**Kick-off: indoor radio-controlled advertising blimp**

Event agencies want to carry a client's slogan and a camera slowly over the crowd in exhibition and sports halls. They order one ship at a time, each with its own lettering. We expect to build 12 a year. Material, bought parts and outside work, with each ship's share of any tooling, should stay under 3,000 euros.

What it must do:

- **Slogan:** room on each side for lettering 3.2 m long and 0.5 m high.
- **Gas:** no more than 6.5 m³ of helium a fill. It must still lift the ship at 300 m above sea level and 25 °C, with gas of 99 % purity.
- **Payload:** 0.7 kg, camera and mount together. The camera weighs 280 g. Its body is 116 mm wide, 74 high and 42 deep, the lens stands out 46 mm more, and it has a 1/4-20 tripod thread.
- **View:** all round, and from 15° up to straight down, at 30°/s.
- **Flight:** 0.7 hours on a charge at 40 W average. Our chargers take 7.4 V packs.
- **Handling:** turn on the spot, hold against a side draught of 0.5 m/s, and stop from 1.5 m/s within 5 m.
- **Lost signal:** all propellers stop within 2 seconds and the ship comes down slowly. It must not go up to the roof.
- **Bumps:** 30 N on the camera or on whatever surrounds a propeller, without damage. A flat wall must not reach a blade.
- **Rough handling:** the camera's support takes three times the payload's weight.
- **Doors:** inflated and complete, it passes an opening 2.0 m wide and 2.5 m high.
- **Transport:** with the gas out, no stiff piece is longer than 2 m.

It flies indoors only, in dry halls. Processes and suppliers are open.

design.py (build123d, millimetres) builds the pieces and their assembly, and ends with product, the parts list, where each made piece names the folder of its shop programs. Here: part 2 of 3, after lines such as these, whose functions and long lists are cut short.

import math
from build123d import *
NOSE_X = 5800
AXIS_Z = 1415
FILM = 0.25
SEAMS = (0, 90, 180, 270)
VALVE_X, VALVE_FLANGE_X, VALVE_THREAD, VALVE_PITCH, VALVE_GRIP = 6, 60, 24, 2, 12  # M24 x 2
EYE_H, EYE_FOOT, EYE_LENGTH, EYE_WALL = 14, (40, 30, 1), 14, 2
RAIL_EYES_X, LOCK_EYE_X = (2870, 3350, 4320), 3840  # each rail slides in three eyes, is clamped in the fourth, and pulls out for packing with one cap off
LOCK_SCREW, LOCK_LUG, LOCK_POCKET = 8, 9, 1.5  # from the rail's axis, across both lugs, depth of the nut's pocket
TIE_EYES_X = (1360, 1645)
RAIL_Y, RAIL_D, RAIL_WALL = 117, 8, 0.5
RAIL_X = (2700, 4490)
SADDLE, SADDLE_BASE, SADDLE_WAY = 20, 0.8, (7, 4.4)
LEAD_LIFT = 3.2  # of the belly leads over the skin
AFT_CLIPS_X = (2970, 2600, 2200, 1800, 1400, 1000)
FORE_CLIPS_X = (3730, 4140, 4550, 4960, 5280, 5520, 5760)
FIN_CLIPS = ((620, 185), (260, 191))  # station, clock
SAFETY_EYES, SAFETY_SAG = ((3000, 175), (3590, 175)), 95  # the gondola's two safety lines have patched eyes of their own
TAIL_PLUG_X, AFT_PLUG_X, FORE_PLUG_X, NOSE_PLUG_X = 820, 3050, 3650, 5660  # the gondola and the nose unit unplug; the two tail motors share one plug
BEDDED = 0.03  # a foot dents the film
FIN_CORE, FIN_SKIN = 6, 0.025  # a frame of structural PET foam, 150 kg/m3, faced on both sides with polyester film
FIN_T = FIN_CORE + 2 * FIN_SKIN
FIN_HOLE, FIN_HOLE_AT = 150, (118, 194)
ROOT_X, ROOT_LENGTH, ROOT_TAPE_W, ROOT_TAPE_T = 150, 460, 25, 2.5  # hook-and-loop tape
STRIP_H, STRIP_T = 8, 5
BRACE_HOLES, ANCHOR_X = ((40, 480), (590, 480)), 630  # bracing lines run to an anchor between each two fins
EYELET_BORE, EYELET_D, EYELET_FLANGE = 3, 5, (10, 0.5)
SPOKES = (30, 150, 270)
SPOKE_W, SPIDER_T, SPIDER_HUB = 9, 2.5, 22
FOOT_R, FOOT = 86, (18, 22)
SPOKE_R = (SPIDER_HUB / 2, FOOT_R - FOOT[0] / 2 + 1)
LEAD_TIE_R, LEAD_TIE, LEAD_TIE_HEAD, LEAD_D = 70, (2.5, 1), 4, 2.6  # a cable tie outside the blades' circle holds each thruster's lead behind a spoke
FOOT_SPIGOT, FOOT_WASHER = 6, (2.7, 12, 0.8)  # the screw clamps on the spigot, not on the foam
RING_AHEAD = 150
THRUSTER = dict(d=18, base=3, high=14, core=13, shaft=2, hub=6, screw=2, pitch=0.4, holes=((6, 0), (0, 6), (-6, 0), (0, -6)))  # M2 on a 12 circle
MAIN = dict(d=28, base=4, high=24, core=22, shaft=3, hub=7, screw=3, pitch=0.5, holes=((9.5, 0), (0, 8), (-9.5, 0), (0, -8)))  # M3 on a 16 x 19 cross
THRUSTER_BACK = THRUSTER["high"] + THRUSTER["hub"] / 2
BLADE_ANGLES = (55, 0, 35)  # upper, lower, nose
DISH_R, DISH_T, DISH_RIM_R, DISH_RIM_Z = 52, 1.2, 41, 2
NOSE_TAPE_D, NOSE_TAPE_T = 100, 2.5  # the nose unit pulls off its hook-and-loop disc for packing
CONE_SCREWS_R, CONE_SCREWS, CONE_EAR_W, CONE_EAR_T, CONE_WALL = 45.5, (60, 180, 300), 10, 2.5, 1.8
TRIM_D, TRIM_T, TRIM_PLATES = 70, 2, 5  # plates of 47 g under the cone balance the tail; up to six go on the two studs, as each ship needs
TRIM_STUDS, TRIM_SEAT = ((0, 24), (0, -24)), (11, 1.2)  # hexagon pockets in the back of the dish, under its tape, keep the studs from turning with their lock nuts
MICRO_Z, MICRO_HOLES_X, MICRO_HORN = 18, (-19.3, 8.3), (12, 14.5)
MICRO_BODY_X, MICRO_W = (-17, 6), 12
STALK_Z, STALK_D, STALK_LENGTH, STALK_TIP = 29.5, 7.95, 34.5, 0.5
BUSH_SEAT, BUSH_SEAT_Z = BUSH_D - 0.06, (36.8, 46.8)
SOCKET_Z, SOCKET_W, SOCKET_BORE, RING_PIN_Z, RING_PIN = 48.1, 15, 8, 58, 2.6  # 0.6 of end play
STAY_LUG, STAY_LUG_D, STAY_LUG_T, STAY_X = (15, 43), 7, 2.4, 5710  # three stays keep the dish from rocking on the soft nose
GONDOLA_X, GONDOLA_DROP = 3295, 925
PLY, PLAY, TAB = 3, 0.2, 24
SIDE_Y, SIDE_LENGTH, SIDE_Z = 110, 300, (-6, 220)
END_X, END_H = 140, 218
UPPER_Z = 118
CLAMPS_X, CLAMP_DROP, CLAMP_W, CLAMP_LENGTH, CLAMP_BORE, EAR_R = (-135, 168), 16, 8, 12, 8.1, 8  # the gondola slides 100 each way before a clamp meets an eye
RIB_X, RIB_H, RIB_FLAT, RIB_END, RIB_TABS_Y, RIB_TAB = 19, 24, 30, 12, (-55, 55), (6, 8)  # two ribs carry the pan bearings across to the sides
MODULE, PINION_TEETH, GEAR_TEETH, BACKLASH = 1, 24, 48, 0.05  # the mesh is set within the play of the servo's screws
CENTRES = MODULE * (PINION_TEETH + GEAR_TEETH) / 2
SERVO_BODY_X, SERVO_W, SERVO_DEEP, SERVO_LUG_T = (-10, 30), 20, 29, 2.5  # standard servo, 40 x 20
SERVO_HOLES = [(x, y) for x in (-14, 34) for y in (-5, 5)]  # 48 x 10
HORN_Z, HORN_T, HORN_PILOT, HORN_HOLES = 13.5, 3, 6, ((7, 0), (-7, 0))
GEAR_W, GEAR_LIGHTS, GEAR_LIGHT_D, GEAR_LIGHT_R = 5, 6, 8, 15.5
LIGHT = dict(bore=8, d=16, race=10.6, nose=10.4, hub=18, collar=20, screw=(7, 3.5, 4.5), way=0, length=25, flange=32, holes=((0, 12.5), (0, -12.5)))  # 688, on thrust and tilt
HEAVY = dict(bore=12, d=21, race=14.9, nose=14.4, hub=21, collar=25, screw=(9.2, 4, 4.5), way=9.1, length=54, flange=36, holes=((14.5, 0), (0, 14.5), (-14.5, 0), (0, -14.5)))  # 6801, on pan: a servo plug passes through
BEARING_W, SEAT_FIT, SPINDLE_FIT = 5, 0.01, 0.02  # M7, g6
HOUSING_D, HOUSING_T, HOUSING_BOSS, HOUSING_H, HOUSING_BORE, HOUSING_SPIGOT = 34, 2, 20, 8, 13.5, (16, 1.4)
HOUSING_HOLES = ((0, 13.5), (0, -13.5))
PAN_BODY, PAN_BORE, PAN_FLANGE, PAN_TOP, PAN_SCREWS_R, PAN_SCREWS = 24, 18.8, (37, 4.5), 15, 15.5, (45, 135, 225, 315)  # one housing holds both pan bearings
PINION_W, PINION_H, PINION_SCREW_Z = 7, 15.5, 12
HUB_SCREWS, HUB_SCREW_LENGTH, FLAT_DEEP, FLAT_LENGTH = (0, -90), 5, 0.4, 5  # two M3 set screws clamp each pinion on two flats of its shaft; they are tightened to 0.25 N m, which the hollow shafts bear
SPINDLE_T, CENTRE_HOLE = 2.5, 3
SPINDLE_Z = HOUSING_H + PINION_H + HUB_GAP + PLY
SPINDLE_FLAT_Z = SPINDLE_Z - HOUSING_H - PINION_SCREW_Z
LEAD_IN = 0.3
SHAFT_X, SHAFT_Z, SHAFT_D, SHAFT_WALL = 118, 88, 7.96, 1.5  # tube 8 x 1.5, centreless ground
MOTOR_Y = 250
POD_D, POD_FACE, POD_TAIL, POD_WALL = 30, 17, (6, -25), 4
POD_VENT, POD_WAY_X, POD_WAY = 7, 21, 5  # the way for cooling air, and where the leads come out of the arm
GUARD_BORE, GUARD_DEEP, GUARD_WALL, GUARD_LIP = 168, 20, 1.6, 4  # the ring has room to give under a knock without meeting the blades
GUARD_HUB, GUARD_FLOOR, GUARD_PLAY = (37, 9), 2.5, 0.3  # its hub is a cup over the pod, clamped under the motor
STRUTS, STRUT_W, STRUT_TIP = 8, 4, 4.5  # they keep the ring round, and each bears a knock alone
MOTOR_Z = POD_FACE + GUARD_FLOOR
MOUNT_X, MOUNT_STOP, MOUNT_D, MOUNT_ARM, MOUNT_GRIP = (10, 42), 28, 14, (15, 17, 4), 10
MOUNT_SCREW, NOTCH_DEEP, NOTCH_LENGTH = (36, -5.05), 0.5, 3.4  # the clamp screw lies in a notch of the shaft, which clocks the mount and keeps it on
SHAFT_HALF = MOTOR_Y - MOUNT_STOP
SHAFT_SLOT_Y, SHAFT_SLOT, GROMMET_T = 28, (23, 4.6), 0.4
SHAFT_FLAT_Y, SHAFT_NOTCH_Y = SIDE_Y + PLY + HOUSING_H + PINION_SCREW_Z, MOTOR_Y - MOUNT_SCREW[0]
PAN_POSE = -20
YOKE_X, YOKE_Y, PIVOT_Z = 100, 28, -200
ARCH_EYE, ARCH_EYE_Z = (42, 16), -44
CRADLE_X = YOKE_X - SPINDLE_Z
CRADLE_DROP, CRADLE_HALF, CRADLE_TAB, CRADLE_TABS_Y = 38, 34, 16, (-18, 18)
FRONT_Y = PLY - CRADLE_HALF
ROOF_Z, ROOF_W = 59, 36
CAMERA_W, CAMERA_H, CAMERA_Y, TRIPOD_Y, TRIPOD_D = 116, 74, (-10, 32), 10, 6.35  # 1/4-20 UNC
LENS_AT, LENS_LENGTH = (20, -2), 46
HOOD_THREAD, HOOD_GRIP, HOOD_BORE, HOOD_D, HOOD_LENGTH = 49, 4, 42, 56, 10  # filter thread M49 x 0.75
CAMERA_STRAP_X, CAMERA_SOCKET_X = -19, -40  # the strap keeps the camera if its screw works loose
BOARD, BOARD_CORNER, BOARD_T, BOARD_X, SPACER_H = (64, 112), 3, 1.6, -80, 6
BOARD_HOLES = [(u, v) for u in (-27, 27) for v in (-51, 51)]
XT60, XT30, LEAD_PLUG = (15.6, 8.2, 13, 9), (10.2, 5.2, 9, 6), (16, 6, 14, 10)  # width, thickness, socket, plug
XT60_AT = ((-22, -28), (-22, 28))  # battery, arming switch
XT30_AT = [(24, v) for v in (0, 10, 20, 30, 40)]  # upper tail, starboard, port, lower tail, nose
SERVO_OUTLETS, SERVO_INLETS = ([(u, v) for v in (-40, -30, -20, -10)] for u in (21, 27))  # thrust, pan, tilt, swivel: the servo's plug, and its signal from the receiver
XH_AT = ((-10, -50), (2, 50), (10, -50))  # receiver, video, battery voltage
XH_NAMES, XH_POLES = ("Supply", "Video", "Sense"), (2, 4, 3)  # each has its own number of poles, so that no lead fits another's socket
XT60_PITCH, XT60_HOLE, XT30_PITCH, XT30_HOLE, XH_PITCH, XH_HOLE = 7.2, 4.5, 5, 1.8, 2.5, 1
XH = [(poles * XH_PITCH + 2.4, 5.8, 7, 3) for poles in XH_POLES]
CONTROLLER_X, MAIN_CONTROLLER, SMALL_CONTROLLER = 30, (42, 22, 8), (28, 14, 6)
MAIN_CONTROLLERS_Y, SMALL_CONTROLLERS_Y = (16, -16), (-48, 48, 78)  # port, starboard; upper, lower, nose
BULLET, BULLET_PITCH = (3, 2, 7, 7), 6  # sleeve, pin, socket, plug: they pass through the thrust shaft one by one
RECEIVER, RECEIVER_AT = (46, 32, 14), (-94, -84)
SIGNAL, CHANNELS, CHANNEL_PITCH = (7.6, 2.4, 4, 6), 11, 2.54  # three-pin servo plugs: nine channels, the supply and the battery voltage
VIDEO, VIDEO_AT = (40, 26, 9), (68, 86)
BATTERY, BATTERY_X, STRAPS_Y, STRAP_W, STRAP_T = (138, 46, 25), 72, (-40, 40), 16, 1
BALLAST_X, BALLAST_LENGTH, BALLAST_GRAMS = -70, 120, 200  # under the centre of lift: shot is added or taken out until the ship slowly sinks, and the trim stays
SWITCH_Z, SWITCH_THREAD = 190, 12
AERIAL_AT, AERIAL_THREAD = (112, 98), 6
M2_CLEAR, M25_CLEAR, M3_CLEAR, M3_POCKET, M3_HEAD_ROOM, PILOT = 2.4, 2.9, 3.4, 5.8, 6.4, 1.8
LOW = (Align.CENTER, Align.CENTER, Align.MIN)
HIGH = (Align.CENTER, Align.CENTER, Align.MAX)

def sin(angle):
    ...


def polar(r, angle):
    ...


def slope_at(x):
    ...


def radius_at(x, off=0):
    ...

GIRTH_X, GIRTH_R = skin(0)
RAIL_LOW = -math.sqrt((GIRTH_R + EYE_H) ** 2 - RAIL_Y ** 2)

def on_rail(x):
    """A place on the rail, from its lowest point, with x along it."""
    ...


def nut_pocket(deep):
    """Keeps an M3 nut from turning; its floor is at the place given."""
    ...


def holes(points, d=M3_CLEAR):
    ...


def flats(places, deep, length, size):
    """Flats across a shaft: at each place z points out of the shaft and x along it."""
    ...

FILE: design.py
def make_spindle(size=LIGHT):
    length = size["length"]
    with BuildPart() as spindle:
        Cylinder((size["bore"] - SPINDLE_FIT) / 2, length, align=LOW)
        chamfer(spindle.edges().sort_by(Axis.Z)[-1], LEAD_IN)
        Cylinder(size["flange"] / 2, SPINDLE_T, align=HIGH)
        if size["way"]:
            with Locations(Pos(0, 0, length), Pos(0, 0, -SPINDLE_T) * Rot(180, 0, 0)):
                CounterSinkHole(size["way"] / 2, size["way"] / 2 + LEAD_IN, length, 90)
        else:
            with Locations((0, 0, length)):
                Cone(0, CENTRE_HOLE / 2, CENTRE_HOLE / 2, align=HIGH, mode=Mode.SUBTRACT)
        with Locations(*size["holes"]):
            Hole(M3_CLEAR / 2)
        flats([Rot(0, 0, -angle) * Pos(0, 0, SPINDLE_FLAT_Z) * Rot(0, 90, 0) for angle in HUB_SCREWS], FLAT_DEEP, FLAT_LENGTH, size)
    return spindle.part


def make_pan_spindle():
    return make_spindle(HEAVY)


def make_thrust_shaft():
    with BuildPart() as shaft:
        with BuildSketch(Plane.YZ):
            Circle(SHAFT_D / 2)
        extrude(amount=SHAFT_HALF, both=True)
        chamfer(shaft.edges().filter_by(GeomType.CIRCLE), LEAD_IN)
        with Locations(Plane.YZ):
            Hole(LIGHT["bore"] / 2 - SHAFT_WALL)
        with BuildSketch():
            with Locations((SHAFT_SLOT_Y, 0), (-SHAFT_SLOT_Y, 0)):
                SlotOverall(*SHAFT_SLOT)  # the motor leads enter here
        extrude(amount=SHAFT_D, mode=Mode.SUBTRACT)
        flats([Pos(SHAFT_FLAT_Y, 0) * Rot(angle, 0, 0) for angle in HUB_SCREWS], FLAT_DEEP, FLAT_LENGTH, LIGHT)
        flats([Pos(side * SHAFT_NOTCH_Y, 0) * Rot(HUB_SCREWS[1], 0, 0) for side in (-1, 1)], NOTCH_DEEP, NOTCH_LENGTH, LIGHT)
    return shaft.part


def make_grommet():
    """Lines a slot of the thrust shaft, with a lip that lies on the tube."""
    length, width = SHAFT_SLOT
    with BuildPart() as grommet:
        with BuildSketch(Plane.XY.offset(1)):
            SlotOverall(length + 2, width + 2)
        extrude(amount=SHAFT_D)
        Cylinder(SHAFT_D / 2, 2 * length, rotation=(0, 90, 0), mode=Mode.SUBTRACT)
        with BuildSketch(Plane.XY.offset(1)):
            SlotOverall(length, width)
        extrude(amount=SHAFT_D)
        Cylinder(SHAFT_D / 2 + GROMMET_T, 2 * length, rotation=(0, 90, 0), mode=Mode.INTERSECT)
        Cylinder(LIGHT["bore"] / 2 - SHAFT_WALL, 2 * length, rotation=(0, 90, 0), mode=Mode.SUBTRACT)
        with BuildSketch():
            SlotOverall(length - 2 * GROMMET_T, width - 2 * GROMMET_T)
        extrude(amount=SHAFT_D, mode=Mode.SUBTRACT)
    return grommet.part


def make_motor_mount():
    """The pod behind a main motor, and the arm that clamps on the thrust shaft."""
    (near, far), bore = MOUNT_X, LIGHT["bore"]
    with BuildPart() as mount:
        with BuildSketch(Plane.XZ):
            with BuildLine():
                Polyline(POD_TAIL, (0, POD_TAIL[1]), (0, POD_FACE), (POD_D / 2, POD_FACE), (POD_D / 2, 0))
                TangentArc((POD_D / 2, 0), POD_TAIL, tangent=(0, -1))
            make_face()
        revolve(axis=Axis.Z)
        chamfer(mount.edges().sort_by(Axis.Z)[-1], 0.5)
        with BuildSketch(Plane.YZ.offset(near)):
            with Locations((0, MOUNT_D / 2)):
                RectangleRounded(*MOUNT_ARM, align=(Align.CENTER, Align.MAX))
        extrude(amount=far - near)
        Hole(POD_VENT / 2)
        with Locations(*(Pos(*hole, POD_FACE - POD_WALL) * Rot(180, 0, 0) for hole in MAIN["holes"])):
            Hole(M3_CLEAR / 2)
            Cylinder(M3_HEAD_ROOM / 2, POD_FACE - POD_TAIL[1], align=LOW, mode=Mode.SUBTRACT)
        with BuildSketch(Plane.XY.offset(MOUNT_D / 2 - MOUNT_ARM[1])):  # behind the arm, the driver's ways open into flutes
            for hole in MAIN["holes"]:
                SlotCenterPoint(2 * Vector(hole), hole, M3_HEAD_ROOM)
        extrude(amount=POD_TAIL[1], mode=Mode.SUBTRACT)
        with Locations(Plane.YZ.offset(far)):
            CounterSinkHole(bore / 2, bore / 2 + 0.5, far - MOUNT_STOP, 90)
            Cylinder(POD_WAY / 2, far - POD_WAY_X, align=HIGH, mode=Mode.SUBTRACT)
        with BuildSketch(Plane.XY.offset(-1)):
            with Locations((POD_WAY_X + 1, 0)):
                SlotOverall(2 * POD_WAY, POD_WAY + 0.4)
        extrude(amount=MOUNT_D, mode=Mode.SUBTRACT)
        with Locations(Plane.YZ.offset(MOUNT_STOP)):
            Cone(0, bore / 2, 0.3 * bore, align=HIGH, mode=Mode.SUBTRACT)  # the drill's point
        with Locations((far, 0)):
            Box(far - MOUNT_STOP - 1, 1, 2 * MOUNT_D, align=(Align.MAX, Align.CENTER, Align.MAX), mode=Mode.SUBTRACT)
        with Locations(Plane.XZ * Pos(*MOUNT_SCREW)):
            Hole(M3_CLEAR / 2)
            with Locations((0, 0, MOUNT_GRIP / 2)):
                add(nut_pocket(5), mode=Mode.SUBTRACT)
            with Locations((0, 0, -MOUNT_GRIP / 2)):
                Cylinder(M3_HEAD_ROOM / 2, 5, align=HIGH, mode=Mode.SUBTRACT)
    return mount.part


def make_propeller_guard():
    """A ring with a bell mouth, on struts that sweep forward from its hub; z = 0 is the motor's seat."""
    r, seat_r, hub_r, hub_high = GUARD_BORE / 2, (POD_D + GUARD_PLAY) / 2, GUARD_HUB[0] / 2, GUARD_HUB[1] + GUARD_FLOOR
    rear = MAIN["high"] + (MAIN["hub"] - GUARD_DEEP) / 2
    throat = rear + GUARD_DEEP - GUARD_LIP
    with BuildPart() as guard:
        with BuildSketch(Plane.XZ):
            with Locations((r + GUARD_LIP, throat)):
                Circle(GUARD_LIP)
                Circle(GUARD_LIP - GUARD_WALL, mode=Mode.SUBTRACT)
                Rectangle(GUARD_DEEP, GUARD_DEEP, align=(Align.MAX, Align.MIN), mode=Mode.INTERSECT)
            with Locations((r, rear)):
                Rectangle(GUARD_WALL, throat - rear, align=Align.MIN)
        revolve(axis=Axis.Z)
        Cylinder(hub_r, hub_high, align=HIGH)
        chamfer(guard.edges().filter_by_position(Axis.Z, -0.1, 0.1), 1.2)
        for k in range(STRUTS):
            with BuildSketch(Plane.XZ.rotated((0, 0, 360 * (k + 0.5) / STRUTS))):
                Polygon((hub_r - 1.5, -hub_high), (hub_r, -hub_high), (r + GUARD_WALL / 2, rear + 0.5), (r + GUARD_WALL / 2, rear + STRUT_TIP), (hub_r - 1.5, -0.5), align=None)
            extrude(amount=STRUT_W / 2, both=True)
        with Locations((0, 0, -hub_high)):
            Cylinder(seat_r, GUARD_HUB[1], align=LOW, mode=Mode.SUBTRACT)
            Cone(seat_r + 0.5, seat_r, 0.5, align=LOW, mode=Mode.SUBTRACT)
        Hole(POD_VENT / 2)
        with Locations(*MAIN["holes"]):
            Hole(M3_CLEAR / 2)
    return guard.part


def make_servo():
    rear, front = SERVO_BODY_X
    with BuildPart() as servo:
        with BuildSketch(Plane.XY.offset(-SERVO_DEEP)):
            with Locations(((rear + front) / 2, 0)):
                RectangleRounded(front - rear, SERVO_W, 1.5)
        extrude(amount=SERVO_DEEP + 7)
        with BuildSketch():
            with Locations(((rear + front) / 2, 0)):
                RectangleRounded(54, 19, 1.5)
            holes(SERVO_HOLES)
        extrude(amount=-SERVO_LUG_T)
        Cylinder(6.5, 9, align=LOW)
        Cylinder(3.02, 9, align=LOW, mode=Mode.SUBTRACT)
    return servo.part


def make_servo_horn():
    with BuildPart() as horn:
        with Locations((0, 0, HORN_Z)):
            Cylinder(10, HORN_T, align=HIGH)
            Cylinder(4.5, HORN_Z - 9.1, align=HIGH)
            Cylinder(3, HORN_Z - 0.5, align=HIGH)
            Cylinder(HORN_PILOT / 2 - 0.03, 2, align=LOW)
            with Locations(*HORN_HOLES):
                Hole(1.5)  # M3
    return horn.part


# ---- Camera and electrics

def make_camera():
    front, back = CAMERA_Y
    with BuildPart() as camera:
        with Locations((0, (front + back) / 2, -CRADLE_DROP)):
            Box(CAMERA_W, back - front, CAMERA_H, align=LOW)
        fillet(camera.edges().filter_by(Axis.Z), 8)
        fillet(camera.edges().group_by(Axis.Z)[-1], 4)
        with BuildSketch(Plane.XZ.offset(-back + 4)):
            with Locations((LENS_AT[0], 34)):
                Trapezoid(44, 18, 65, align=(Align.CENTER, Align.MIN))
        extrude(amount=back - front - 8)
        with BuildSketch(Plane.XY.offset(-CRADLE_DROP)):
            with Locations((-42, front)):
                Circle(13)
        extrude(amount=62)
        with Locations(Plane.XZ.offset(-front) * Pos(*LENS_AT)):
            Cylinder(28, 18, align=LOW)
            Cylinder(26, LENS_LENGTH, align=LOW)
            with Locations((0, 0, LENS_LENGTH)):
                Cylinder(HOOD_THREAD / 2, HOOD_GRIP + 1, align=HIGH, mode=Mode.SUBTRACT)
                Cone(15, 24, 9, align=HIGH, mode=Mode.SUBTRACT)
        with Locations((6, back, -2)):
            Box(64, 1, 48, mode=Mode.SUBTRACT)
        with Locations((0, TRIPOD_Y, -CRADLE_DROP)):
            Cylinder(TRIPOD_D / 2, 7, align=LOW, mode=Mode.SUBTRACT)
    return camera.part


def make_lens_hood():
    with BuildPart() as hood:
        with BuildSketch(Plane.XZ):
            Polygon((HOOD_BORE / 2, -HOOD_GRIP), (HOOD_THREAD / 2, -HOOD_GRIP), (HOOD_THREAD / 2, 0), (26, 0), (HOOD_D / 2, HOOD_LENGTH), (HOOD_D / 2 - 1, HOOD_LENGTH), (HOOD_BORE / 2, 0), align=None)
        revolve(axis=Axis.Z)
    return hood.part


def make_camera_strap():
    front, back = CAMERA_Y
    with BuildPart() as strap:
        with BuildSketch(Plane.YZ) as loop:
            Polygon((CRADLE_HALF, -PLY), (CRADLE_HALF, 0), (back, CAMERA_H), (front, CAMERA_H), (front, -PLY), align=None)
            inside = loop.sketch_local
            offset(amount=STRAP_T)
            add(inside, mode=Mode.SUBTRACT)
        extrude(amount=STRAP_W / 2, both=True)
    return strap.part


def make_power_board():
    with BuildPart() as board:
        with BuildSketch():
            RectangleRounded(*BOARD, BOARD_CORNER)
            holes(BOARD_HOLES, 3.2)
            holes([(u, v + side * XT60_PITCH / 2) for u, v in XT60_AT for side in (-1, 1)], XT60_HOLE)
            holes([(u + side * XT30_PITCH / 2, v) for u, v in XT30_AT for side in (-1, 1)], XT30_HOLE)
            holes([(u + (pin - (poles - 1) / 2) * XH_PITCH, v) for (u, v), poles in zip(XH_AT, XH_POLES) for pin in range(poles)], XH_HOLE)
            holes([(u, v + pin * CHANNEL_PITCH) for u, v in (*SERVO_OUTLETS, *SERVO_INLETS) for pin in (-1, 0, 1)], XH_HOLE)
        extrude(amount=BOARD_T)
    return board.part


def keyed(size, wall=0):
    """A connector's section, with two corners cut off so that it mates one way round."""
    w, t, key = size[0] / 2 - wall, size[1] / 2 - wall, size[1] / 4
    Polygon((w, -t), (w, t), (key - w, t), (-w, t - key), (-w, key - t), (key - w, -t), align=None)


def make_socket(size):
    with BuildPart() as socket:
        with BuildSketch():
            keyed(size)
        extrude(amount=size[2])
        with BuildSketch(Plane.XY.offset(size[2])):
            keyed(size, size[1] / 8)
        extrude(amount=-size[2] / 2, mode=Mode.SUBTRACT)
    return socket.part


def make_plug(size):
    with BuildPart() as plug:
        with BuildSketch(Plane.XY.offset(size[2])):
            keyed(size)
        extrude(amount=size[3])
        with BuildSketch(Plane.XY.offset(size[2])):
            keyed(size, size[1] / 8)
        extrude(amount=-size[2] / 2)
    return plug.part


def make_bullet_socket():
    with BuildPart() as socket:
        Cylinder(BULLET[0] / 2, BULLET[2], align=LOW)
        with Locations((0, 0, BULLET[2])):
            Hole(BULLET[1] / 2, BULLET[2] - 1)
    return socket.part


def make_bullet_plug():
    with BuildPart() as plug:
        with Locations((0, 0, BULLET[2])):
            Cylinder(BULLET[0] / 2, BULLET[3], align=LOW)
            Cylinder(BULLET[1] / 2, BULLET[2] - 1.5, align=HIGH)
    return plug.part


def make_ballast_bag():
    with BuildPart() as bag:
        Box(BALLAST_LENGTH, *BATTERY[1:], align=LOW)
        fillet(bag.edges(), 6)
        with Locations((0, 0, BATTERY[2])):
            Box(BALLAST_LENGTH - 16, 4, 0.6, align=HIGH, mode=Mode.SUBTRACT)  # the zip
    return bag.part


def make_case(size):
    with BuildPart() as case:
        Box(*size, align=LOW)
        fillet(case.edges().filter_by(Axis.X), 2)
    return case.part


def make_battery_strap():
    with BuildPart() as strap:
        with BuildSketch(Plane.YZ):
            with Locations((0, (BATTERY[2] - PLY) / 2)):
                RectangleRounded(BATTERY[1] + 2 * STRAP_T, BATTERY[2] + PLY + 2 * STRAP_T, STRAP_T)
                Rectangle(BATTERY[1], BATTERY[2] + PLY, mode=Mode.SUBTRACT)
        extrude(amount=STRAP_W / 2, both=True)
    return strap.part


def make_arming_switch():
    with BuildPart() as switch:
        Box(28, 15, 18, align=HIGH)
        with Locations((-9, 0, -18), (9, 0, -18)):
            Box(0.8, 6.3, 7, align=HIGH)
        Cylinder(SWITCH_THREAD / 2, 10, align=LOW)
        with Locations(Pos(0, 0, 8) * Rot(0, 9, 0)):
            Cone(1.8, 2.8, 17, align=LOW)
    return switch.part


def make_aerial():
    drop = AXIS_Z - GONDOLA_DROP
    with BuildPart() as aerial:
        with Locations((0, 0, -drop)):
            Cylinder(11, 40, align=LOW)
        fillet(aerial.edges().filter_by(GeomType.CIRCLE), 8)
        Cylinder(1.5, drop - 20, align=HIGH)
        Cylinder(AERIAL_THREAD / 2, 10, align=LOW)
        with BuildSketch():
            RegularPolygon(5.5, 6)
        extrude(amount=-4)
    return aerial.part


# ---- Standard parts. Screws in tapped metal go in with threadlocker

def make_screw(d, length, head, high, button=False):
    with BuildPart() as screw:
        Cylinder(head / 2, high, align=LOW)
        fillet(screw.edges().sort_by(Axis.Z)[-1], high * (0.8 if button else 0.1))
        Cylinder(d / 2, length, align=HIGH)
        with BuildSketch(Plane.XY.offset(high)):
            RegularPolygon(d * 0.38, 6)
        extrude(amount=-high * 0.6, mode=Mode.SUBTRACT)
    return screw.part


def make_bolt(d, length, flats, high):
    with BuildPart() as bolt:
        with BuildSketch():
            RegularPolygon(flats / 2, 6, major_radius=False)
        extrude(amount=high)
        Cylinder(d / 2, length, align=HIGH)
    return bolt.part


def make_set_screw(d, length):
    with BuildPart() as screw:
        Cylinder(d / 2, length, align=HIGH)
        chamfer(screw.edges().sort_by(Axis.Z)[0], 0.12 * d)
        with BuildSketch():
            RegularPolygon(d / 4, 6, major_radius=False)
        extrude(amount=-0.65 * d, mode=Mode.SUBTRACT)
    return screw.part


def make_nut(d, flats, high, collar=0):
    with BuildPart() as nut:
        with BuildSketch():
            RegularPolygon(flats / 2, 6, major_radius=False)
        extrude(amount=high)
        if collar:
            Cylinder(flats * 0.46, collar, align=LOW)
        Hole(d / 2)
    return nut.part


def make_ring(bore, d, high):
    with BuildPart() as ring:
        Cylinder(d / 2, high, align=LOW)
        Hole(bore / 2)
    return ring.part


# ---- Places

HULL = Pos(0, 0, AXIS_Z)
FLIP = Rot(180, 0, 0)


def on_hull(x, clock, off=0):
    """A place on the skin: z points out, x forward."""
    return HULL * Rot(clock, 0, 0) * Pos(x, 0, radius_at(x)) * Rot(0, slope_at(x), 0) * Pos(0, 0, off)


def frame(origin, x, z):
    return Plane(origin, x, z).location


def eye_clock(x, side):
    return 180 + side * math.degrees(math.asin(RAIL_Y / (radius_at(x) + EYE_H)))


def behind_spoke(angle, face):
    """The place of a lead's tie on the back of a spoke, with x outward along it."""
    inner, outer = SPOKE_R
    rise = (face + THRUSTER_BACK) / (outer - inner)
    return Rot(0, 0, angle) * Pos(LEAD_TIE_R, 0, rise * (LEAD_TIE_R - inner) - THRUSTER_BACK - SPIDER_T) * Rot(0, -math.degrees(math.atan(rise)), 0)


SIDES = (1, -1)  # port, starboard
GONDOLA = HULL * Pos(GONDOLA_X, 0, -GONDOLA_DROP)
YOKE = GONDOLA * Rot(0, 0, PAN_POSE)
CRADLE = YOKE * Pos(0, 0, PIVOT_Z)
NOSE = HULL * Pos(NOSE_X, 0, 0) * Rot(0, 90, 0)
SWIVEL = NOSE * Pos(0, 0, FILM + NOSE_TAPE_T)
RING = HULL * Pos(NOSE_X + FILM + NOSE_TAPE_T + RING_AHEAD, 0, 0) * Rot(90, 0, 0)
UPPER = GONDOLA * Pos(0, 0, UPPER_Z + PLY)
BOARD_TOP = UPPER * Pos(BOARD_X, 0, SPACER_H + BOARD_T)
SHAFT = GONDOLA * Pos(SHAFT_X, 0, SHAFT_Z) * Rot(0, 0, 90)

FIN_CLOCKS = (0, 180, 90, 270)
FINS = [HULL * Rot(clock + 90, 0, 0) for clock in FIN_CLOCKS]
ROOTS = [on_hull(ROOT_X, clock, FILM) for clock in FIN_CLOCKS]
SPIDERS = [fin * Pos(*FIN_HOLE_AT) * Rot(0, 180, 0) for fin in FINS[:2]]
FEET = [spider * Pos(*polar(FOOT_R, a)) for spider in SPIDERS for a in SPOKES]
THRUSTERS = [place * Pos(0, 0, -THRUSTER_BACK) for place in (*SPIDERS, RING)]
LEAD_TIES = [*(spider * behind_spoke(SPOKES[2], -FIN_T / 2) for spider in SPIDERS), RING * behind_spoke(SPOKES[1], SPIDER_T / 2)]
MOUNTS = [GONDOLA * frame((SHAFT_X, side * MOTOR_Y, SHAFT_Z), (0, -side, 0), (1, 0, 0)) for side in SIDES]
MAINS = [mount * Pos(0, 0, MOTOR_Z) for mount in MOUNTS]
TRIM = SWIVEL * Pos(0, 0, DISH_RIM_Z)
EYES = [*((x, eye_clock(x, side)) for stations in (RAIL_EYES_X, TIE_EYES_X) for side in SIDES for x in stations), *SAFETY_EYES]
LOCKS = [(LOCK_EYE_X, eye_clock(LOCK_EYE_X, side)) for side in SIDES]
PATCHES = [*EYES, *LOCKS, *((x, eye_clock(x, side)) for side in SIDES for x in RAIL_X)]
LOCK_EYES = [on_hull(*at, FILM) * Rot(0, 0, 90 + 90 * side) for at, side in zip(LOCKS, SIDES)]
LOCK_BOLTS = [eye * frame((0, LOCK_LUG / 2, EYE_H - FILM + LOCK_SCREW), (1, 0, 0), (0, 1, 0)) for eye in LOCK_EYES]
ANCHORS = [(ANCHOR_X, clock + 45) for clock in SEAMS]
STAYS = [(STAY_X, (180 + angle) % 360) for angle in CONE_SCREWS]
SADDLES = [*ANCHORS, *STAYS]
ANCHOR_PATCHES = [(x, clock) for x, clock in SADDLES if clock not in SEAMS]
CLIPS = [*((x, 180) for x in (*AFT_CLIPS_X, *FORE_CLIPS_X)), *FIN_CLIPS]
RAILS = [HULL * Pos(GIRTH_X, side * RAIL_Y, RAIL_LOW) for side in SIDES]
CLAMPS = [rail * on_rail(GONDOLA_X + x) * Rot(0, 0, 90 - 90 * side) for rail, side in zip(RAILS, SIDES) for x in CLAMPS_X]
CLAMP_BOLTS = [clamp * frame((0, CLAMP_W / 2, -CLAMP_DROP), (1, 0, 0), (0, 1, 0)) for clamp in CLAMPS]
# The gondola's aft lead ends in a plug and its fore lead in a socket, so that they can't be swapped
LEAD_PLUGS = [on_hull(x, 180, FILM + LEAD_PLUG[1] / 2) * frame((-way * LEAD_PLUG[2] / 2, 0, 0), (0, 1, 0), (way, 0, 0)) for x, way in ((TAIL_PLUG_X, -1), (AFT_PLUG_X, 1), (FORE_PLUG_X, 1), (NOSE_PLUG_X, 1))]

# Bearings: thrust port, thrust starboard, pan below, pan above, tilt driven, tilt idle. The first of each pair has the servo.
THRUST_SEATS = [GONDOLA * frame((SHAFT_X, side * (SIDE_Y + PLY), SHAFT_Z), (-1, 0, 0), (0, side, 0)) for side in SIDES]
PAN_SEATS = [GONDOLA * frame((0, 0, z), (0, 1, 0), (0, 0, way)) for z, way in ((0, -1), (PLY + PAN_TOP - HOUSING_H, 1))]
TILT_SEATS = [CRADLE * frame((side * YOKE_X, 0, 0), (0, 0, 1), (-side, 0, 0)) for side in SIDES]
SEATS, HOUSINGS, SIZES = [*THRUST_SEATS, *PAN_SEATS, *TILT_SEATS], [*THRUST_SEATS, *TILT_SEATS], (LIGHT, HEAVY, LIGHT)
SHAFT_TURNS = (90, -90, 90 - PAN_POSE, 0, 0, 0)  # from each seat's x to that of its hub
HUBS = [seat * Rot(0, 0, turn) * Pos(0, 0, HOUSING_H) for seat, turn in zip(SEATS, SHAFT_TURNS)]
PINIONS, COLLARS = HUBS[::2], [hub * Rot(0, 0, 90) for hub in HUBS[1::2]]
SERVOS = [seat * Pos(CENTRES, 0, -PLY) for seat in SEATS[::2]]
HORNS = [servo * Rot(0, 0, (180 - turn * PINION_TEETH) / GEAR_TEETH) for servo, turn in zip(SERVOS, SHAFT_TURNS[::2])]
PAN_SPINDLE, *SPINDLES = (HUBS[k] * Pos(0, 0, SPINDLE_Z - HOUSING_H) * FLIP for k in (2, 4, 5))
FLANGED = [*(PAN_SPINDLE * Pos(*hole) for hole in HEAVY["holes"]), *(spindle * Pos(*hole) for spindle in SPINDLES for hole in LIGHT["holes"])]
BOLTED = [seat * Pos(*hole) for seat in HOUSINGS for hole in HOUSING_HOLES]
LUGS = [servo * Pos(*hole) for servo in SERVOS for hole in SERVO_HOLES]
SWITCH = GONDOLA * frame((-END_X, 0, SWITCH_Z), (0, 1, 0), (-1, 0, 0))
MOUNT_BOLTS = [mount * frame((MOUNT_SCREW[0], MOUNT_GRIP / 2, MOUNT_SCREW[1]), (1, 0, 0), (0, 1, 0)) for mount in MOUNTS]
POSTS = [UPPER * Pos(BOARD_X + u, v) for u, v in BOARD_HOLES]
STOWED = [GONDOLA * Pos(x, 0, PLY) * Rot(0, 0, 90) for x in (BATTERY_X, BALLAST_X)]
CHANNELS_AT = [(RECEIVER_AT[0] + RECEIVER[0] / 2, RECEIVER_AT[1] + (k - (CHANNELS - 1) / 2) * CHANNEL_PITCH, RECEIVER[2] / 2) for k in range(CHANNELS)]
RECEIVER_PLUGS = [UPPER * Pos(*at) * Rot(0, 90, 0) for at in CHANNELS_AT]
BOARD_PLUGS = [BOARD_TOP * Pos(*at) * Rot(0, 0, 90) for at in (*SERVO_OUTLETS, *SERVO_INLETS)]
LENS = Pos(LENS_AT[0], CAMERA_Y[0] - LENS_LENGTH, LENS_AT[1]) * Rot(90, 0, 0)
CAMERA_PLUG = CRADLE * frame((CAMERA_SOCKET_X, CAMERA_Y[1], 0), (0, 0, 1), (0, 1, 0))
BULLETS = [UPPER * Pos(CONTROLLER_X + MAIN_CONTROLLER[0] / 2, y + k * BULLET_PITCH, MAIN_CONTROLLER[2] / 2) * Rot(0, 90, 0) for y in MAIN_CONTROLLERS_Y for k in (-1, 0, 1)]

AT = {
    "Gore": [HULL * Rot(clock, 0, 0) for clock in SEAMS],
    "Seam tape": [HULL * Rot(clock, 0, 0) for clock in SEAMS],
    "Nose disc": [NOSE],
    "Tail disc": [HULL * Rot(0, -90, 0)],
    "Fill valve": [HULL],
    "Valve cap": [HULL * Pos(VALVE_X, 0, 0) * Rot(0, -90, 0)],
    "Load patch": [on_hull(*at) for at in PATCHES],
    "Rail eye": [on_hull(*at, FILM) for at in EYES],
    "Lock eye": LOCK_EYES,
    "Lock screw": LOCK_BOLTS,
    "Lock nut": [bolt * Pos(0, 0, LOCK_POCKET - LOCK_LUG) * FLIP for bolt in LOCK_BOLTS],
    "Anchor patch": [on_hull(*at) for at in ANCHOR_PATCHES],
    "Line saddle": [on_hull(*at, FILM) for at in SADDLES],
    "Lead clip": [on_hull(x, clock, FILM * (clock in SEAMS) - BEDDED) for x, clock in CLIPS],
    "Lead socket": LEAD_PLUGS,
    "Lead plug": LEAD_PLUGS,
    "Rail": RAILS,
    "Rail cap": [rail * on_rail(x) * Rot(0, turn, 0) for rail in RAILS for x, turn in zip(RAIL_X, (-90, 90))],
    **{f"{kind} fin": [fin * Pos(0, 0, -FIN_CORE / 2) for fin in fins] for kind, fins in (("Upright", FINS[:2]), ("Side", FINS[2:]))},
    **{f"{kind} facing": [fin * Pos(0, 0, z) for fin in fins for z in (FIN_CORE / 2, -FIN_T / 2)] for kind, fins in (("Upright", FINS[:2]), ("Side", FINS[2:]))},
    "Eyelet": [fin * Pos(*hole, FIN_T / 2) for fin in FINS for hole in BRACE_HOLES],
    "Root tape": ROOTS,
    "Root strip": [root * Pos(0, y, ROOT_TAPE_T) * Rot(90, 0, 0) for root in ROOTS for y in (-FIN_T / 2, FIN_T / 2 + STRIP_T)],
    "Spider": SPIDERS,
    "Spider screw": [foot * Pos(0, 0, -FIN_T / 2 - SPIDER_T) * FLIP for foot in FEET],
    "Spider washer": [foot * Pos(0, 0, FIN_T / 2) for foot in FEET],
    "Spider nut": [foot * Pos(0, 0, FIN_T / 2 + FOOT_WASHER[2]) for foot in FEET],
    "Thruster stator": THRUSTERS,
    "Thruster rotor": THRUSTERS,
    "Thruster screw": [motor * Pos(*hole, -SPIDER_T) * FLIP for motor in THRUSTERS for hole in THRUSTER["holes"]],
    "Thruster propeller": [motor * Pos(0, 0, THRUSTER["high"]) * Rot(0, 0, angle) for motor, angle in zip(THRUSTERS, BLADE_ANGLES)],
    "Propeller nut": [motor * Pos(0, 0, THRUSTER["high"] + THRUSTER["hub"]) for motor in THRUSTERS],
    "Lead tie": LEAD_TIES,
    "Nose tape": [NOSE * Pos(0, 0, FILM)],
    "Nose dish": [SWIVEL],
    "Nose cone": [SWIVEL],
    "Trim plate": [TRIM * Pos(0, 0, k * TRIM_T) for k in range(TRIM_PLATES)],
    "Trim screw": [TRIM * Pos(*stud, -TRIM_SEAT[1]) * FLIP for stud in TRIM_STUDS],
    "Trim nut": [TRIM * Pos(*stud, TRIM_PLATES * TRIM_T) for stud in TRIM_STUDS],
    "Nose servo": [SWIVEL * Pos(0, 0, MICRO_Z)],
    "Nose servo horn": [SWIVEL * Pos(0, 0, MICRO_Z)],
    "Nose screw": [*(SWIVEL * Pos(x, 0, MICRO_Z + 2) for x in MICRO_HOLES_X), *(SWIVEL * Pos(*polar(CONE_SCREWS_R, a), DISH_RIM_Z + CONE_EAR_T) for a in CONE_SCREWS)],
    "Swivel bush": [SWIVEL * Pos(0, 0, BUSH_SEAT_Z[0]) * FLIP, SWIVEL * Pos(0, 0, BUSH_SEAT_Z[1])],
    "Stalk": [SWIVEL * Pos(0, 0, STALK_Z)],
    "Nose ring": [RING],

    "Ring screw": [RING * Pos(RING_PIN_Z - RING_AHEAD, 0, SOCKET_W / 2)],
    "Ring nut": [RING * Pos(RING_PIN_Z - RING_AHEAD, 0, -SOCKET_W / 2) * FLIP],
    "Side plate": [GONDOLA * Pos(0, y, 0) * Rot(90, 0, 0) for y in (SIDE_Y + PLY, -SIDE_Y)],
    "End frame": [GONDOLA * frame((x, 0, 0), (0, 1, 0), (1, 0, 0)) for x in (-END_X - PLY, END_X)],
    "Upper deck": [GONDOLA * Pos(0, 0, UPPER_Z)],
    "Lower deck": [GONDOLA],
    "Deck rib": [GONDOLA * frame((x, 0, PLY), (0, 1, 0), (1, 0, 0)) for x in (-RIB_X - PLY, RIB_X)],
    "Rail clamp": CLAMPS,
    "Clamp screw": CLAMP_BOLTS,
    "Clamp washer": [bolt * Pos(0, 0, -CLAMP_W - PLY) * FLIP for bolt in CLAMP_BOLTS],
    "Clamp nut": [bolt * Pos(0, 0, -CLAMP_W - PLY - 0.5) * FLIP for bolt in CLAMP_BOLTS],
    "Bearing housing": HOUSINGS,
    "Housing screw": [bolt * Pos(0, 0, HOUSING_T) for bolt in BOLTED],
    "Housing insert": [bolt * Pos(0, 0, -PLY) * FLIP for bolt in BOLTED],
    "Pan housing": [GONDOLA * Pos(0, 0, PLY)],
    "Pan screw": [GONDOLA * Pos(*polar(PAN_SCREWS_R, a)) * FLIP for a in PAN_SCREWS],
    **{piece: [seat * Pos(0, 0, HOUSING_H - BEARING_W) for seat in HOUSINGS] for piece in ("Outer ring", "Inner ring")},
    **{piece: [seat * Pos(0, 0, HOUSING_H - BEARING_W) for seat in PAN_SEATS] for piece in ("Pan outer ring", "Pan inner ring")},
    "Servo": SERVOS,
    "Servo horn": HORNS,
    "Servo screw": [lug * Pos(0, 0, -SERVO_LUG_T) * FLIP for lug in LUGS],
    "Servo insert": [lug * Pos(0, 0, PLY) for lug in LUGS],
    "Servo gear": [horn * Pos(0, 0, HORN_Z) for horn in HORNS],
    "Gear screw": [horn * Pos(*hole, HORN_Z + GEAR_W) for horn in HORNS for hole in HORN_HOLES],
    "Pinion": PINIONS[::2],
    "Pan pinion": [PINIONS[1]],
    "Collar": COLLARS[::2],
    "Pan collar": [COLLARS[1]],
    "Hub screw": [hub * Rot(0, 0, angle) * Pos(size["bore"] / 2 - FLAT_DEEP + HUB_SCREW_LENGTH, 0, PINION_SCREW_Z) * Rot(0, 90, 0) for hub, size in zip(PINIONS, SIZES) for angle in HUB_SCREWS],
    "Collar screw": [collar * Pos(*size["screw"]) * Rot(-90, 0, 0) for collar, size in zip(COLLARS, SIZES)],
    "Spindle": SPINDLES,
    "Pan spindle": [PAN_SPINDLE],
    "Cable liner": [PAN_SPINDLE * Pos(0, 0, -SPINDLE_T - 1)],
    "Spindle screw": [bolt * Pos(0, 0, -SPINDLE_T) * FLIP for bolt in FLANGED],
    "Spindle insert": [bolt * Pos(0, 0, PLY) for bolt in FLANGED],
    "Thrust shaft": [SHAFT],
    "Grommet": [SHAFT * Pos(side * SHAFT_SLOT_Y, 0) for side in SIDES],
    "Motor mount": MOUNTS,
    "Mount screw": MOUNT_BOLTS,
    "Mount nut": [bolt * Pos(0, 0, -MOUNT_GRIP) * FLIP for bolt in MOUNT_BOLTS],
    "Propeller guard": MAINS,
    "Main stator": MAINS,
    "Main rotor": MAINS,
    "Motor screw": [motor * Pos(*hole, -GUARD_FLOOR - POD_WALL) * FLIP for motor in MAINS for hole in MAIN["holes"]],
    "Port propeller": [MAINS[0] * Pos(0, 0, MAIN["high"])],
    "Starboard propeller": [MAINS[1] * Pos(0, 0, MAIN["high"])],
    "Spinner": [motor * Pos(0, 0, MAIN["high"] + MAIN["hub"]) for motor in MAINS],
    "Arch": [YOKE * Pos(0, y, 0) * Rot(90, 0, 0) for y in (YOKE_Y + PLY, -YOKE_Y)],
    "Yoke cheek": [seat * Pos(0, 0, -PLY) for seat in TILT_SEATS],
    "Yoke top": [YOKE * Pos(0, 0, -SPINDLE_Z)],
    "Cradle cheek": [CRADLE * frame((x, 0, 0), (0, 1, 0), (1, 0, 0)) for x in (CRADLE_X, -CRADLE_X - PLY)],
    "Cradle front": [CRADLE * Pos(0, FRONT_Y, 0) * Rot(90, 0, 0)],
    "Cradle roof": [CRADLE * Pos(0, FRONT_Y + ROOF_W / 2, ROOF_Z)],
    "Cradle floor": [CRADLE * Pos(0, 0, -CRADLE_DROP - PLY)],
    "Camera": [CRADLE],
    "Lens hood": [CRADLE * LENS],
    "Camera screw": [CRADLE * Pos(0, TRIPOD_Y, -CRADLE_DROP - PLY) * FLIP],
    "Camera strap": [CRADLE * Pos(CAMERA_STRAP_X, 0, -CRADLE_DROP)],
    "Power board": [BOARD_TOP * Pos(0, 0, -BOARD_T)],
    "Board spacer": POSTS,
    "Board screw": [post * Pos(0, 0, SPACER_H + BOARD_T) for post in POSTS],
    "Board insert": [post * Pos(0, 0, -PLY) * FLIP for post in POSTS],
    **{f"Battery {part}": [BOARD_TOP * Pos(*at) * Rot(0, 0, 90) for at in XT60_AT] for part in ("socket", "plug")},
    **{f"Drive {part}": [BOARD_TOP * Pos(*at) * Rot(0, 0, 180) for at in XT30_AT] for part in ("socket", "plug")},
    **{f"{name} {part}": [BOARD_TOP * Pos(*at)] for name, at in zip(XH_NAMES, XH_AT) for part in ("socket", "plug")},
    **{f"Signal {part}": [*RECEIVER_PLUGS, *BOARD_PLUGS, CAMERA_PLUG] for part in ("socket", "plug")},
    **{f"Bullet {part}": BULLETS for part in ("socket", "plug")},
    "Main controller": [UPPER * Pos(CONTROLLER_X, y) for y in MAIN_CONTROLLERS_Y],
    "Thruster controller": [UPPER * Pos(CONTROLLER_X, y) for y in SMALL_CONTROLLERS_Y],
    "Receiver": [UPPER * Pos(*RECEIVER_AT)],
    "Video transmitter": [GONDOLA * Pos(*VIDEO_AT, PLY)],
    "Battery": STOWED[:1],
    "Ballast bag": STOWED[1:],
    "Battery strap": [place * Pos(y, 0) for place in STOWED for y in STRAPS_Y],
    "Arming switch": [SWITCH],
    "Switch nut": [SWITCH * Pos(0, 0, PLY)],
    "Aerial": [GONDOLA * Pos(*AERIAL_AT)],
    "Aerial nut": [GONDOLA * Pos(*AERIAL_AT, PLY)],
}


def spot(place, x=0, y=0, z=0):
    return (place * Pos(x, y, z)).position


def way(place, x=0, y=0, z=1):
    return tuple(round(v, 6) for v in spot(place, x, y, z) - place.position)


def copies(piece, *numbers):
    return [f"{piece}-{n}" for n in numbers or range(1, len(AT[piece]) + 1)]


def place_of(copy):
    piece, _, number = copy.rpartition("-")
    return AT[piece][int(number) - 1]


def put(piece, *numbers, along=(0, 0, 1), travel=30, mate=None):
    """A step for each copy, which comes in along an axis of its own; its mate in one bought unit comes with it."""
    return [{"put": [copy] + ([copy.replace(piece, mate)] if mate else []), "from": way(place_of(copy), *along), "travel": travel} for copy in copies(piece, *numbers)]


def unit(name, steps, coming, travel):
    return [{"group": name, "steps": steps}, {"put": ["@" + name], "from": coming, "travel": travel}]


def span(k, count):
    return range((k - 1) * count + 1, k * count + 1)


def under(clock):
    """The tape or gore that lies at this clock angle."""
    return f"Seam tape-{SEAMS.index(clock) + 1}" if clock in SEAMS else f"Gore-{math.ceil(clock / 90) % 4 + 1}"


def run(body, place, *points):
    return [(body, spot(place, *p)) for p in points]


def along_skin(*stations, side=0):
    return [("hull", spot(on_hull(x, clock, LEAD_LIFT), 0, side)) for x, clock in stations]


def belly(stations, side):
    """Corners from clip to clip, close enough to follow the skin."""
    return along_skin(*((a + (b - a) * k / 3, 180) for a, b in zip(stations, stations[1:]) for k in range(3)), (stations[-1], 180), side=side)


def lead(d, colours, *runs):
    """The cores of one lead, side by side along corners that are rounded to over three diameters."""
    corners = [corner for part in runs for corner in part]
    legs = [b - a for (_, a), (_, b) in zip(corners, corners[1:])]
    path = [(*corners[0], legs[0].normalized())]
    for (body, p), before, after in zip(corners[1:], legs, legs[1:]):
        a, b, turn = before.normalized(), after.normalized(), before.get_angle(after)
        back = min(max(3.2 * d, 7) * math.tan(math.radians(turn / 2)), 0.9 * before.length, 0.9 * after.length)
        path += [(body, p, (a + b).normalized())] if turn < 12 else [(body, p - a * back, a), (body, p + b * back, b)]
    path.append((*corners[-1], legs[-1].normalized()))
    apart = d / 2 / sin(180 / len(colours)) if len(colours) > 1 else 0
    cores = [{"d": d, "finish": f"{colour} plastic", "through": []} for colour in colours]
    across, last = Plane((0, 0, 0), z_dir=path[0][2]).x_dir, path[0][2]
    for body, p, heading in path:
        across, last = across - (last + heading) * (across.dot(heading) / (1 + last.dot(heading))), heading
        for k, core in enumerate(cores):
            u, v = polar(apart, 360 * k / len(cores))
            core["through"].append([body, [round(c, 2) for c in p + across * u + heading.cross(across) * v], [round(c, 4) for c in heading]])
    return cores


def harness():
    def gondola(*points):
        return run("hull", GONDOLA, *points)

    def out_of_receiver(k, x):
        return run("hull", RECEIVER_PLUGS[k], (0, 0, signal)) + gondola((x, CHANNELS_AT[k][1], deck + CHANNELS_AT[k][2]))

    def out_of_outlet(k, x):
        return run("hull", BOARD_PLUGS[k], (0, 0, signal), (0, 0, signal + 24)) + gondola((x, SERVO_OUTLETS[k][1], board + signal + 24))

    def bight(x, step, y, to_y):
        """Slack over the upper deck, which lets the gondola slide on its rails."""
        return gondola((x, y, END_H - 8), (x + step, y, END_H - 8), (x + step, y, END_H - 68), (x + 2 * step, y, END_H - 68), (x + 2 * step, to_y, END_H + 8))

    def down_spoke(body, tie, side):
        """Through the tie, along the back of the spoke, and round its edge to the motor."""
        return run(body, tie, *((x, side * y, -LEAD_D / 2) for x, y in ((7, 0), (0, 0), (-30, 0), (-44, SPOKE_W))))

    deck = UPPER_Z + PLY
    board = deck + SPACER_H + BOARD_T
    tail_plug, aft_plug, fore_plug, nose_plug = LEAD_PLUGS
    mated, signal = LEAD_PLUG[2] + LEAD_PLUG[3], SIGNAL[2] + SIGNAL[3]
    servo_exit = (SERVO_BODY_X[0], 0, 3 - SERVO_DEEP)
    pair = 1.5
    supply, servo, white = ("red", "black"), ("brown", "red", "orange"), ("white",) * 3
    cables = []

    # Battery and arming switch, 2.5 mm2
    (x, battery_y), (_, switch_y) = ((BOARD_X + u, v) for u, v in XT60_AT)
    top, cell = board + XT60[2] + XT60[3], PLY + BATTERY[2] / 2
    for side, colour in zip(SIDES, supply):
        pin = side * XT60_PITCH / 2
        cables += lead(3.2, [colour], gondola((BATTERY_X - pin, -BATTERY[0] / 2, cell), (BATTERY_X - pin, pin - 90, cell), (BATTERY_X - pin, pin - 90, 64), (-124, battery_y + pin, 64),
                                              (-124, battery_y + pin, top + 18), (x, battery_y + pin, top + 18), (x, battery_y + pin, top)))
        cables += lead(3.2, ["red"], run("hull", SWITCH, (9 * side, 0, -25)), gondola((x, 9 * side, SWITCH_Z), (x, switch_y + pin, top + 12), (x, switch_y + pin, top)))

    # Supply, 0.75 mm2, and signal of the five controllers
    controllers = sorted([*((y, MAIN_CONTROLLER) for y in MAIN_CONTROLLERS_Y), *((y, SMALL_CONTROLLER) for y in SMALL_CONTROLLERS_Y)])
    for k, ((u, v), (y, size)) in enumerate(zip(XT30_AT, controllers)):
        rear, z, top = CONTROLLER_X - size[0] / 2, deck + size[2] / 2, board + XT30[2] + XT30[3]
        cables += lead(1.8, supply, gondola((BOARD_X + u, v, top), (BOARD_X + u, v, top + 12), (-44, v, top + 12), (-18, y + 2, top + 12), (-4, y + 2, z), (rear, y + 2, z)))
        cables += lead(0.9, servo[::2], out_of_receiver(k, -28 - 2 * k), gondola((-28 - 2 * k, y - 3, z), (rear, y - 3, z)))

    # Main motors, 0.75 mm2: from the bullets a slack turn at the shaft, then through its bore
    for side, motor, bullets in zip(SIDES, MAINS, (BULLETS[:3], BULLETS[3:])):
        y = side * MAIN_CONTROLLERS_Y[0]
        cores = lead(1.6, ("black",) * 3, gondola((80, y, UPPER_Z - 14), (80, y, SHAFT_Z - 28), (98, 3 * side, SHAFT_Z - 28), (98, 3 * side, SHAFT_Z + 20)),
                     run("thrust", SHAFT, (3 * side, 0, 20), (side * (SHAFT_SLOT_Y - 8), 0, 6.5), (side * (SHAFT_SLOT_Y + 5), 0, 0), (side * SIDE_Y, 0, 0), (side * SHAFT_HALF, 0, 0)),
                     run("thrust", motor, (POD_WAY_X, 0, -MOTOR_Z), (GUARD_HUB[0] / 2 + POD_WAY, 0, MAIN["base"] / 2), (MAIN["d"] / 2, 0, MAIN["base"] / 2)))
        for core, bullet in zip(sorted(cores, key=lambda core: core["through"][0][1][1]), bullets):
            core["through"][:0] = lead(1.6, ["black"], run("hull", bullet, (0, 0, BULLET[2] + BULLET[3]), (0, 0, 28), (8, 0, 28)))[0]["through"][:-1]
        cables += cores

    # Tail motors, 0.35 mm2: to the aft plug, along the belly to the tail plug, along the lower fin, and for the upper motor round the valve
    front, z = CONTROLLER_X + SMALL_CONTROLLER[0] / 2, deck + SMALL_CONTROLLER[2] / 2
    (fore_x, fore_clock), (aft_x, aft_clock) = FIN_CLIPS
    for side, y, spider, lead_tie in zip((-pair, pair), SMALL_CONTROLLERS_Y, SPIDERS, LEAD_TIES):
        cables += lead(1.2, white, gondola((front, y, z), (56, y, z)), bight(56, -26, y, -side), run("hull", aft_plug, (side, 0, mated + 40), (side, 0, mated)))
        cables += lead(1.2, white, run("hull", aft_plug, (side, 0, 0)), belly((*AFT_CLIPS_X, TAIL_PLUG_X + 40), side), run("hull", tail_plug, (side, 0, 0)))
        root = along_skin((TAIL_PLUG_X - 60, 180), (fore_x + 100, 183), (fore_x + 30, fore_clock), (fore_x, fore_clock), (fore_x - 30, fore_clock + 0.3), ((fore_x + aft_x) / 2, 187.5),
                          (aft_x + 20, aft_clock - 0.9), (aft_x, aft_clock), (aft_x - 20, aft_clock + 1), (ROOT_X, 198), side=side)
        round_valve = [("hull", spot(HULL * Rot(clock, 0, 0), x, 0, r)) for x, clock, r in ((70, 220, 46), (34, 240, 26), (24, 280, 22), (22, 315, 22), (24, 350, 22), (34, 385, 26), (70, 390, 47))]
        spoke = run("hull", spider, (-8, -FOOT_R - 6, -12)) + down_spoke("hull", lead_tie, -1) + run("hull", spider, (-5, -7.5, 1.5 - THRUSTER_BACK))
        cables += lead(1.2, white, run("hull", tail_plug, (side, 0, mated)), root, round_valve if side < 0 else [], spoke)

    # Nose motor, with a loop round the cone, and swivel servo
    fore, last_x, y = (*FORE_CLIPS_X[:-1], NOSE_PLUG_X - 30), FORE_CLIPS_X[-1], SMALL_CONTROLLERS_Y[2]
    last = ((NOSE_PLUG_X + 40, 180), (last_x - 25, 180), (last_x, 180), (last_x + 14, 180))
    cables += lead(1.2, white, gondola((front, y, z), (66, y, z)), bight(66, 26, y, pair), run("hull", fore_plug, (-pair, 0, -40), (-pair, 0, 0)))
    cables += lead(1.1, white, out_of_outlet(3, -40), gondola((66, -30, board + signal + 24)), bight(66, 26, -30, -pair), run("hull", fore_plug, (pair, 0, -40), (pair, 0, 0)))
    for d, side in ((1.2, -pair), (1.1, pair)):
        cables += lead(d, white, run("hull", fore_plug, (side, 0, mated)), belly(fore, side), run("hull", nose_plug, (side, 0, 0)))
    cables += lead(1.2, white, run("hull", nose_plug, (-pair, 0, mated)), along_skin(*last, side=-pair), run("hull", SWIVEL, (62, 4, -8), (46, 18, 18), (24, 52, 44)),
                   run("nose", RING, (-102, 14, -24), (-84, 28, -12)), down_spoke("nose", LEAD_TIES[2], 1), run("nose", RING, (-9, 0, 1.5 - THRUSTER_BACK)))
    cables += lead(1.1, white, run("hull", nose_plug, (pair, 0, mated)), along_skin(*last, side=pair), run("hull", SWIVEL, (58, -1, -7.5), (40, 0, -1), (20, 0, 4.7), (MICRO_BODY_X[1], 0, 4.7)))

    # The four servos' signals from the receiver to the board; thrust and pan servos from their outlets
    for k, inlet in enumerate(BOARD_PLUGS[len(SERVO_OUTLETS):]):
        x, channel = -47 + 2.5 * k, 8 - k
        cables += lead(0.9, servo[::2], out_of_receiver(channel, x), gondola((x, CHANNELS_AT[channel][1], board + signal + 10 + 2 * k)), run("hull", inlet, (0, 0, signal + 10 + 2 * k), (0, 0, signal)))
    cables += lead(0.9, servo, out_of_outlet(0, -23), gondola((-23, -40, UPPER_Z - 10), (20, 60, UPPER_Z - 10)), run("hull", SERVOS[0], (-22, 22, servo_exit[2]), (-22, 0, servo_exit[2]), servo_exit))
    cables += lead(0.9, servo, out_of_outlet(1, -23), gondola((-23, -30, UPPER_Z - 18), (0, 17, UPPER_Z - 18)), run("hull", SERVOS[1], (-19, 0, servo_exit[2]), servo_exit))

    # Tilt servo and camera: down the pan spindle with a free length to twist; then out through the cheek, and through the rear arch by a loop to the camera's back
    def through_pan(x):
        return gondola((x, 0, 72), (x, 0, 48)) + run("yoke", YOKE, (x, 0, 10), (x, 0, -26), (x, 0, ARCH_EYE_Z))

    video_x, video_y, video_z = VIDEO_AT[0] - VIDEO[0] / 2, VIDEO_AT[1], PLY + VIDEO[2] / 2
    cables += lead(0.9, servo, out_of_outlet(2, -23), gondola((-23, -20, UPPER_Z - 26)), through_pan(pair), run("yoke", YOKE, (70, 6, -50), (129, 18, -60)),
                   run("yoke", SERVOS[2], (-22, 18, servo_exit[2]), (-22, 0, servo_exit[2]), servo_exit))
    cables += lead(0.9, (*supply, "yellow"), gondola((video_x, video_y - 6, video_z), (34, video_y - 6, video_z), (34, 50, 72)), through_pan(-pair), run("yoke", YOKE, (-10, 56, ARCH_EYE_Z), (-30, 84, -130)),
                   run("cradle", CAMERA_PLUG, (0, 0, 52), (0, 0, signal)))

    # Receiver's supply and battery voltage, video transmitter's supply, 0.35 mm2, and the aerial's coaxial pigtail
    (receiver_u, receiver_v), (video_u, video_v), (sense_u, sense_v) = XH_AT
    top = board + sum(XH[0][2:])
    for channel, u, v, x, up in ((10, receiver_u, receiver_v, -53, 18), (9, sense_u, sense_v, -50, 12)):
        cables += lead(1.1, supply, out_of_receiver(channel, x), gondola((x, CHANNELS_AT[channel][1], top + up), (BOARD_X + u, v, top + up), (BOARD_X + u, v, top)))
    cables += lead(1.3, supply, gondola((BOARD_X + video_u, video_v, top), (BOARD_X + video_u, video_v, top + 12), (-36, 62, top + 12),
                                        (-36, video_y + 6, 36), (34, video_y + 6, 36), (34, video_y + 6, video_z), (video_x, video_y + 6, video_z)))
    cables += lead(1.8, ["black"], gondola((video_x + VIDEO[0], video_y, video_z), (97, video_y, video_z), (97, video_y, 26), (*AERIAL_AT, 26), (*AERIAL_AT, 10)))

    # Nylon bracing lines of the fins, stays of the nose cone, and the gondola's two safety lines, with slack for its slide
    knot = (0, 0, FILM + SADDLE_BASE + SADDLE_WAY[1] + 1.4)
    for fin, clock in zip(FINS, FIN_CLOCKS):
        for hole in BRACE_HOLES:
            for side in SIDES:
                cables += lead(0.5, ["white"], run("hull", fin, (*hole, side * (FIN_T / 2 + EYELET_FLANGE[1]))), run("hull", on_hull(ANCHOR_X, clock + 45 * side), knot))
    for angle, stay in zip(CONE_SCREWS, STAYS):
        cables += lead(0.5, ["white"], run("hull", SWIVEL * Rot(0, 0, angle), (STAY_LUG[0] + STAY_LUG_D / 2, 0, STAY_LUG[1])), run("hull", on_hull(*stay), knot))
    for end, eye in zip((-1, 1), SAFETY_EYES):
        tie = spot(on_hull(*eye, EYE_H + RAIL_D / 2 + EYE_WALL))
        bar = spot(GONDOLA, end * (END_X + PLY), tie.Y, END_H - 5)
        cables += lead(2, ["black"], [("hull", bar + (tie - bar) * t - Vector(0, 0, 4 * SAFETY_SAG * t * (1 - t))) for t in (0, 0.15, 0.3, 0.4, 0.5, 0.6, 0.7, 0.85, 1)])
    return cables


def thruster_steps(k):
    return put("Thruster stator", k, mate="Thruster rotor") + put("Thruster screw", *span(k, 4)) + put("Thruster propeller", k) + put("Propeller nut", k) + [{"put": copies("Lead tie", k), "in_place": "tied"}]


def seat_steps(k):
    return put("Housing insert", *span(k, 2)) + put("Bearing housing", k) + put("Housing screw", *span(k, 2)) + put("Outer ring", k, mate="Inner ring")


def servo_steps(k):
    return put("Servo insert", *span(k, 4)) + put("Servo", k, along=DOWN, mate="Servo horn") + put("Servo screw", *span(k, 4), travel=35) + put("Servo gear", k) + put("Gear screw", *span(k, 2))


def plugged(kind, *numbers):
    return put(f"{kind} socket", *numbers, mate=f"{kind} plug")


def facings(k):
    return ("Upright facing", *span(k, 2)) if k < 3 else ("Side facing", *span(k - 2, 2))


DOWN = (0, 0, -1)
ON_RECEIVER = range(1, CHANNELS + 1)
ON_BOARD = range(CHANNELS + 1, CHANNELS + len(BOARD_PLUGS) + 1)
ON_CAMERA = ON_BOARD[-1] + 1
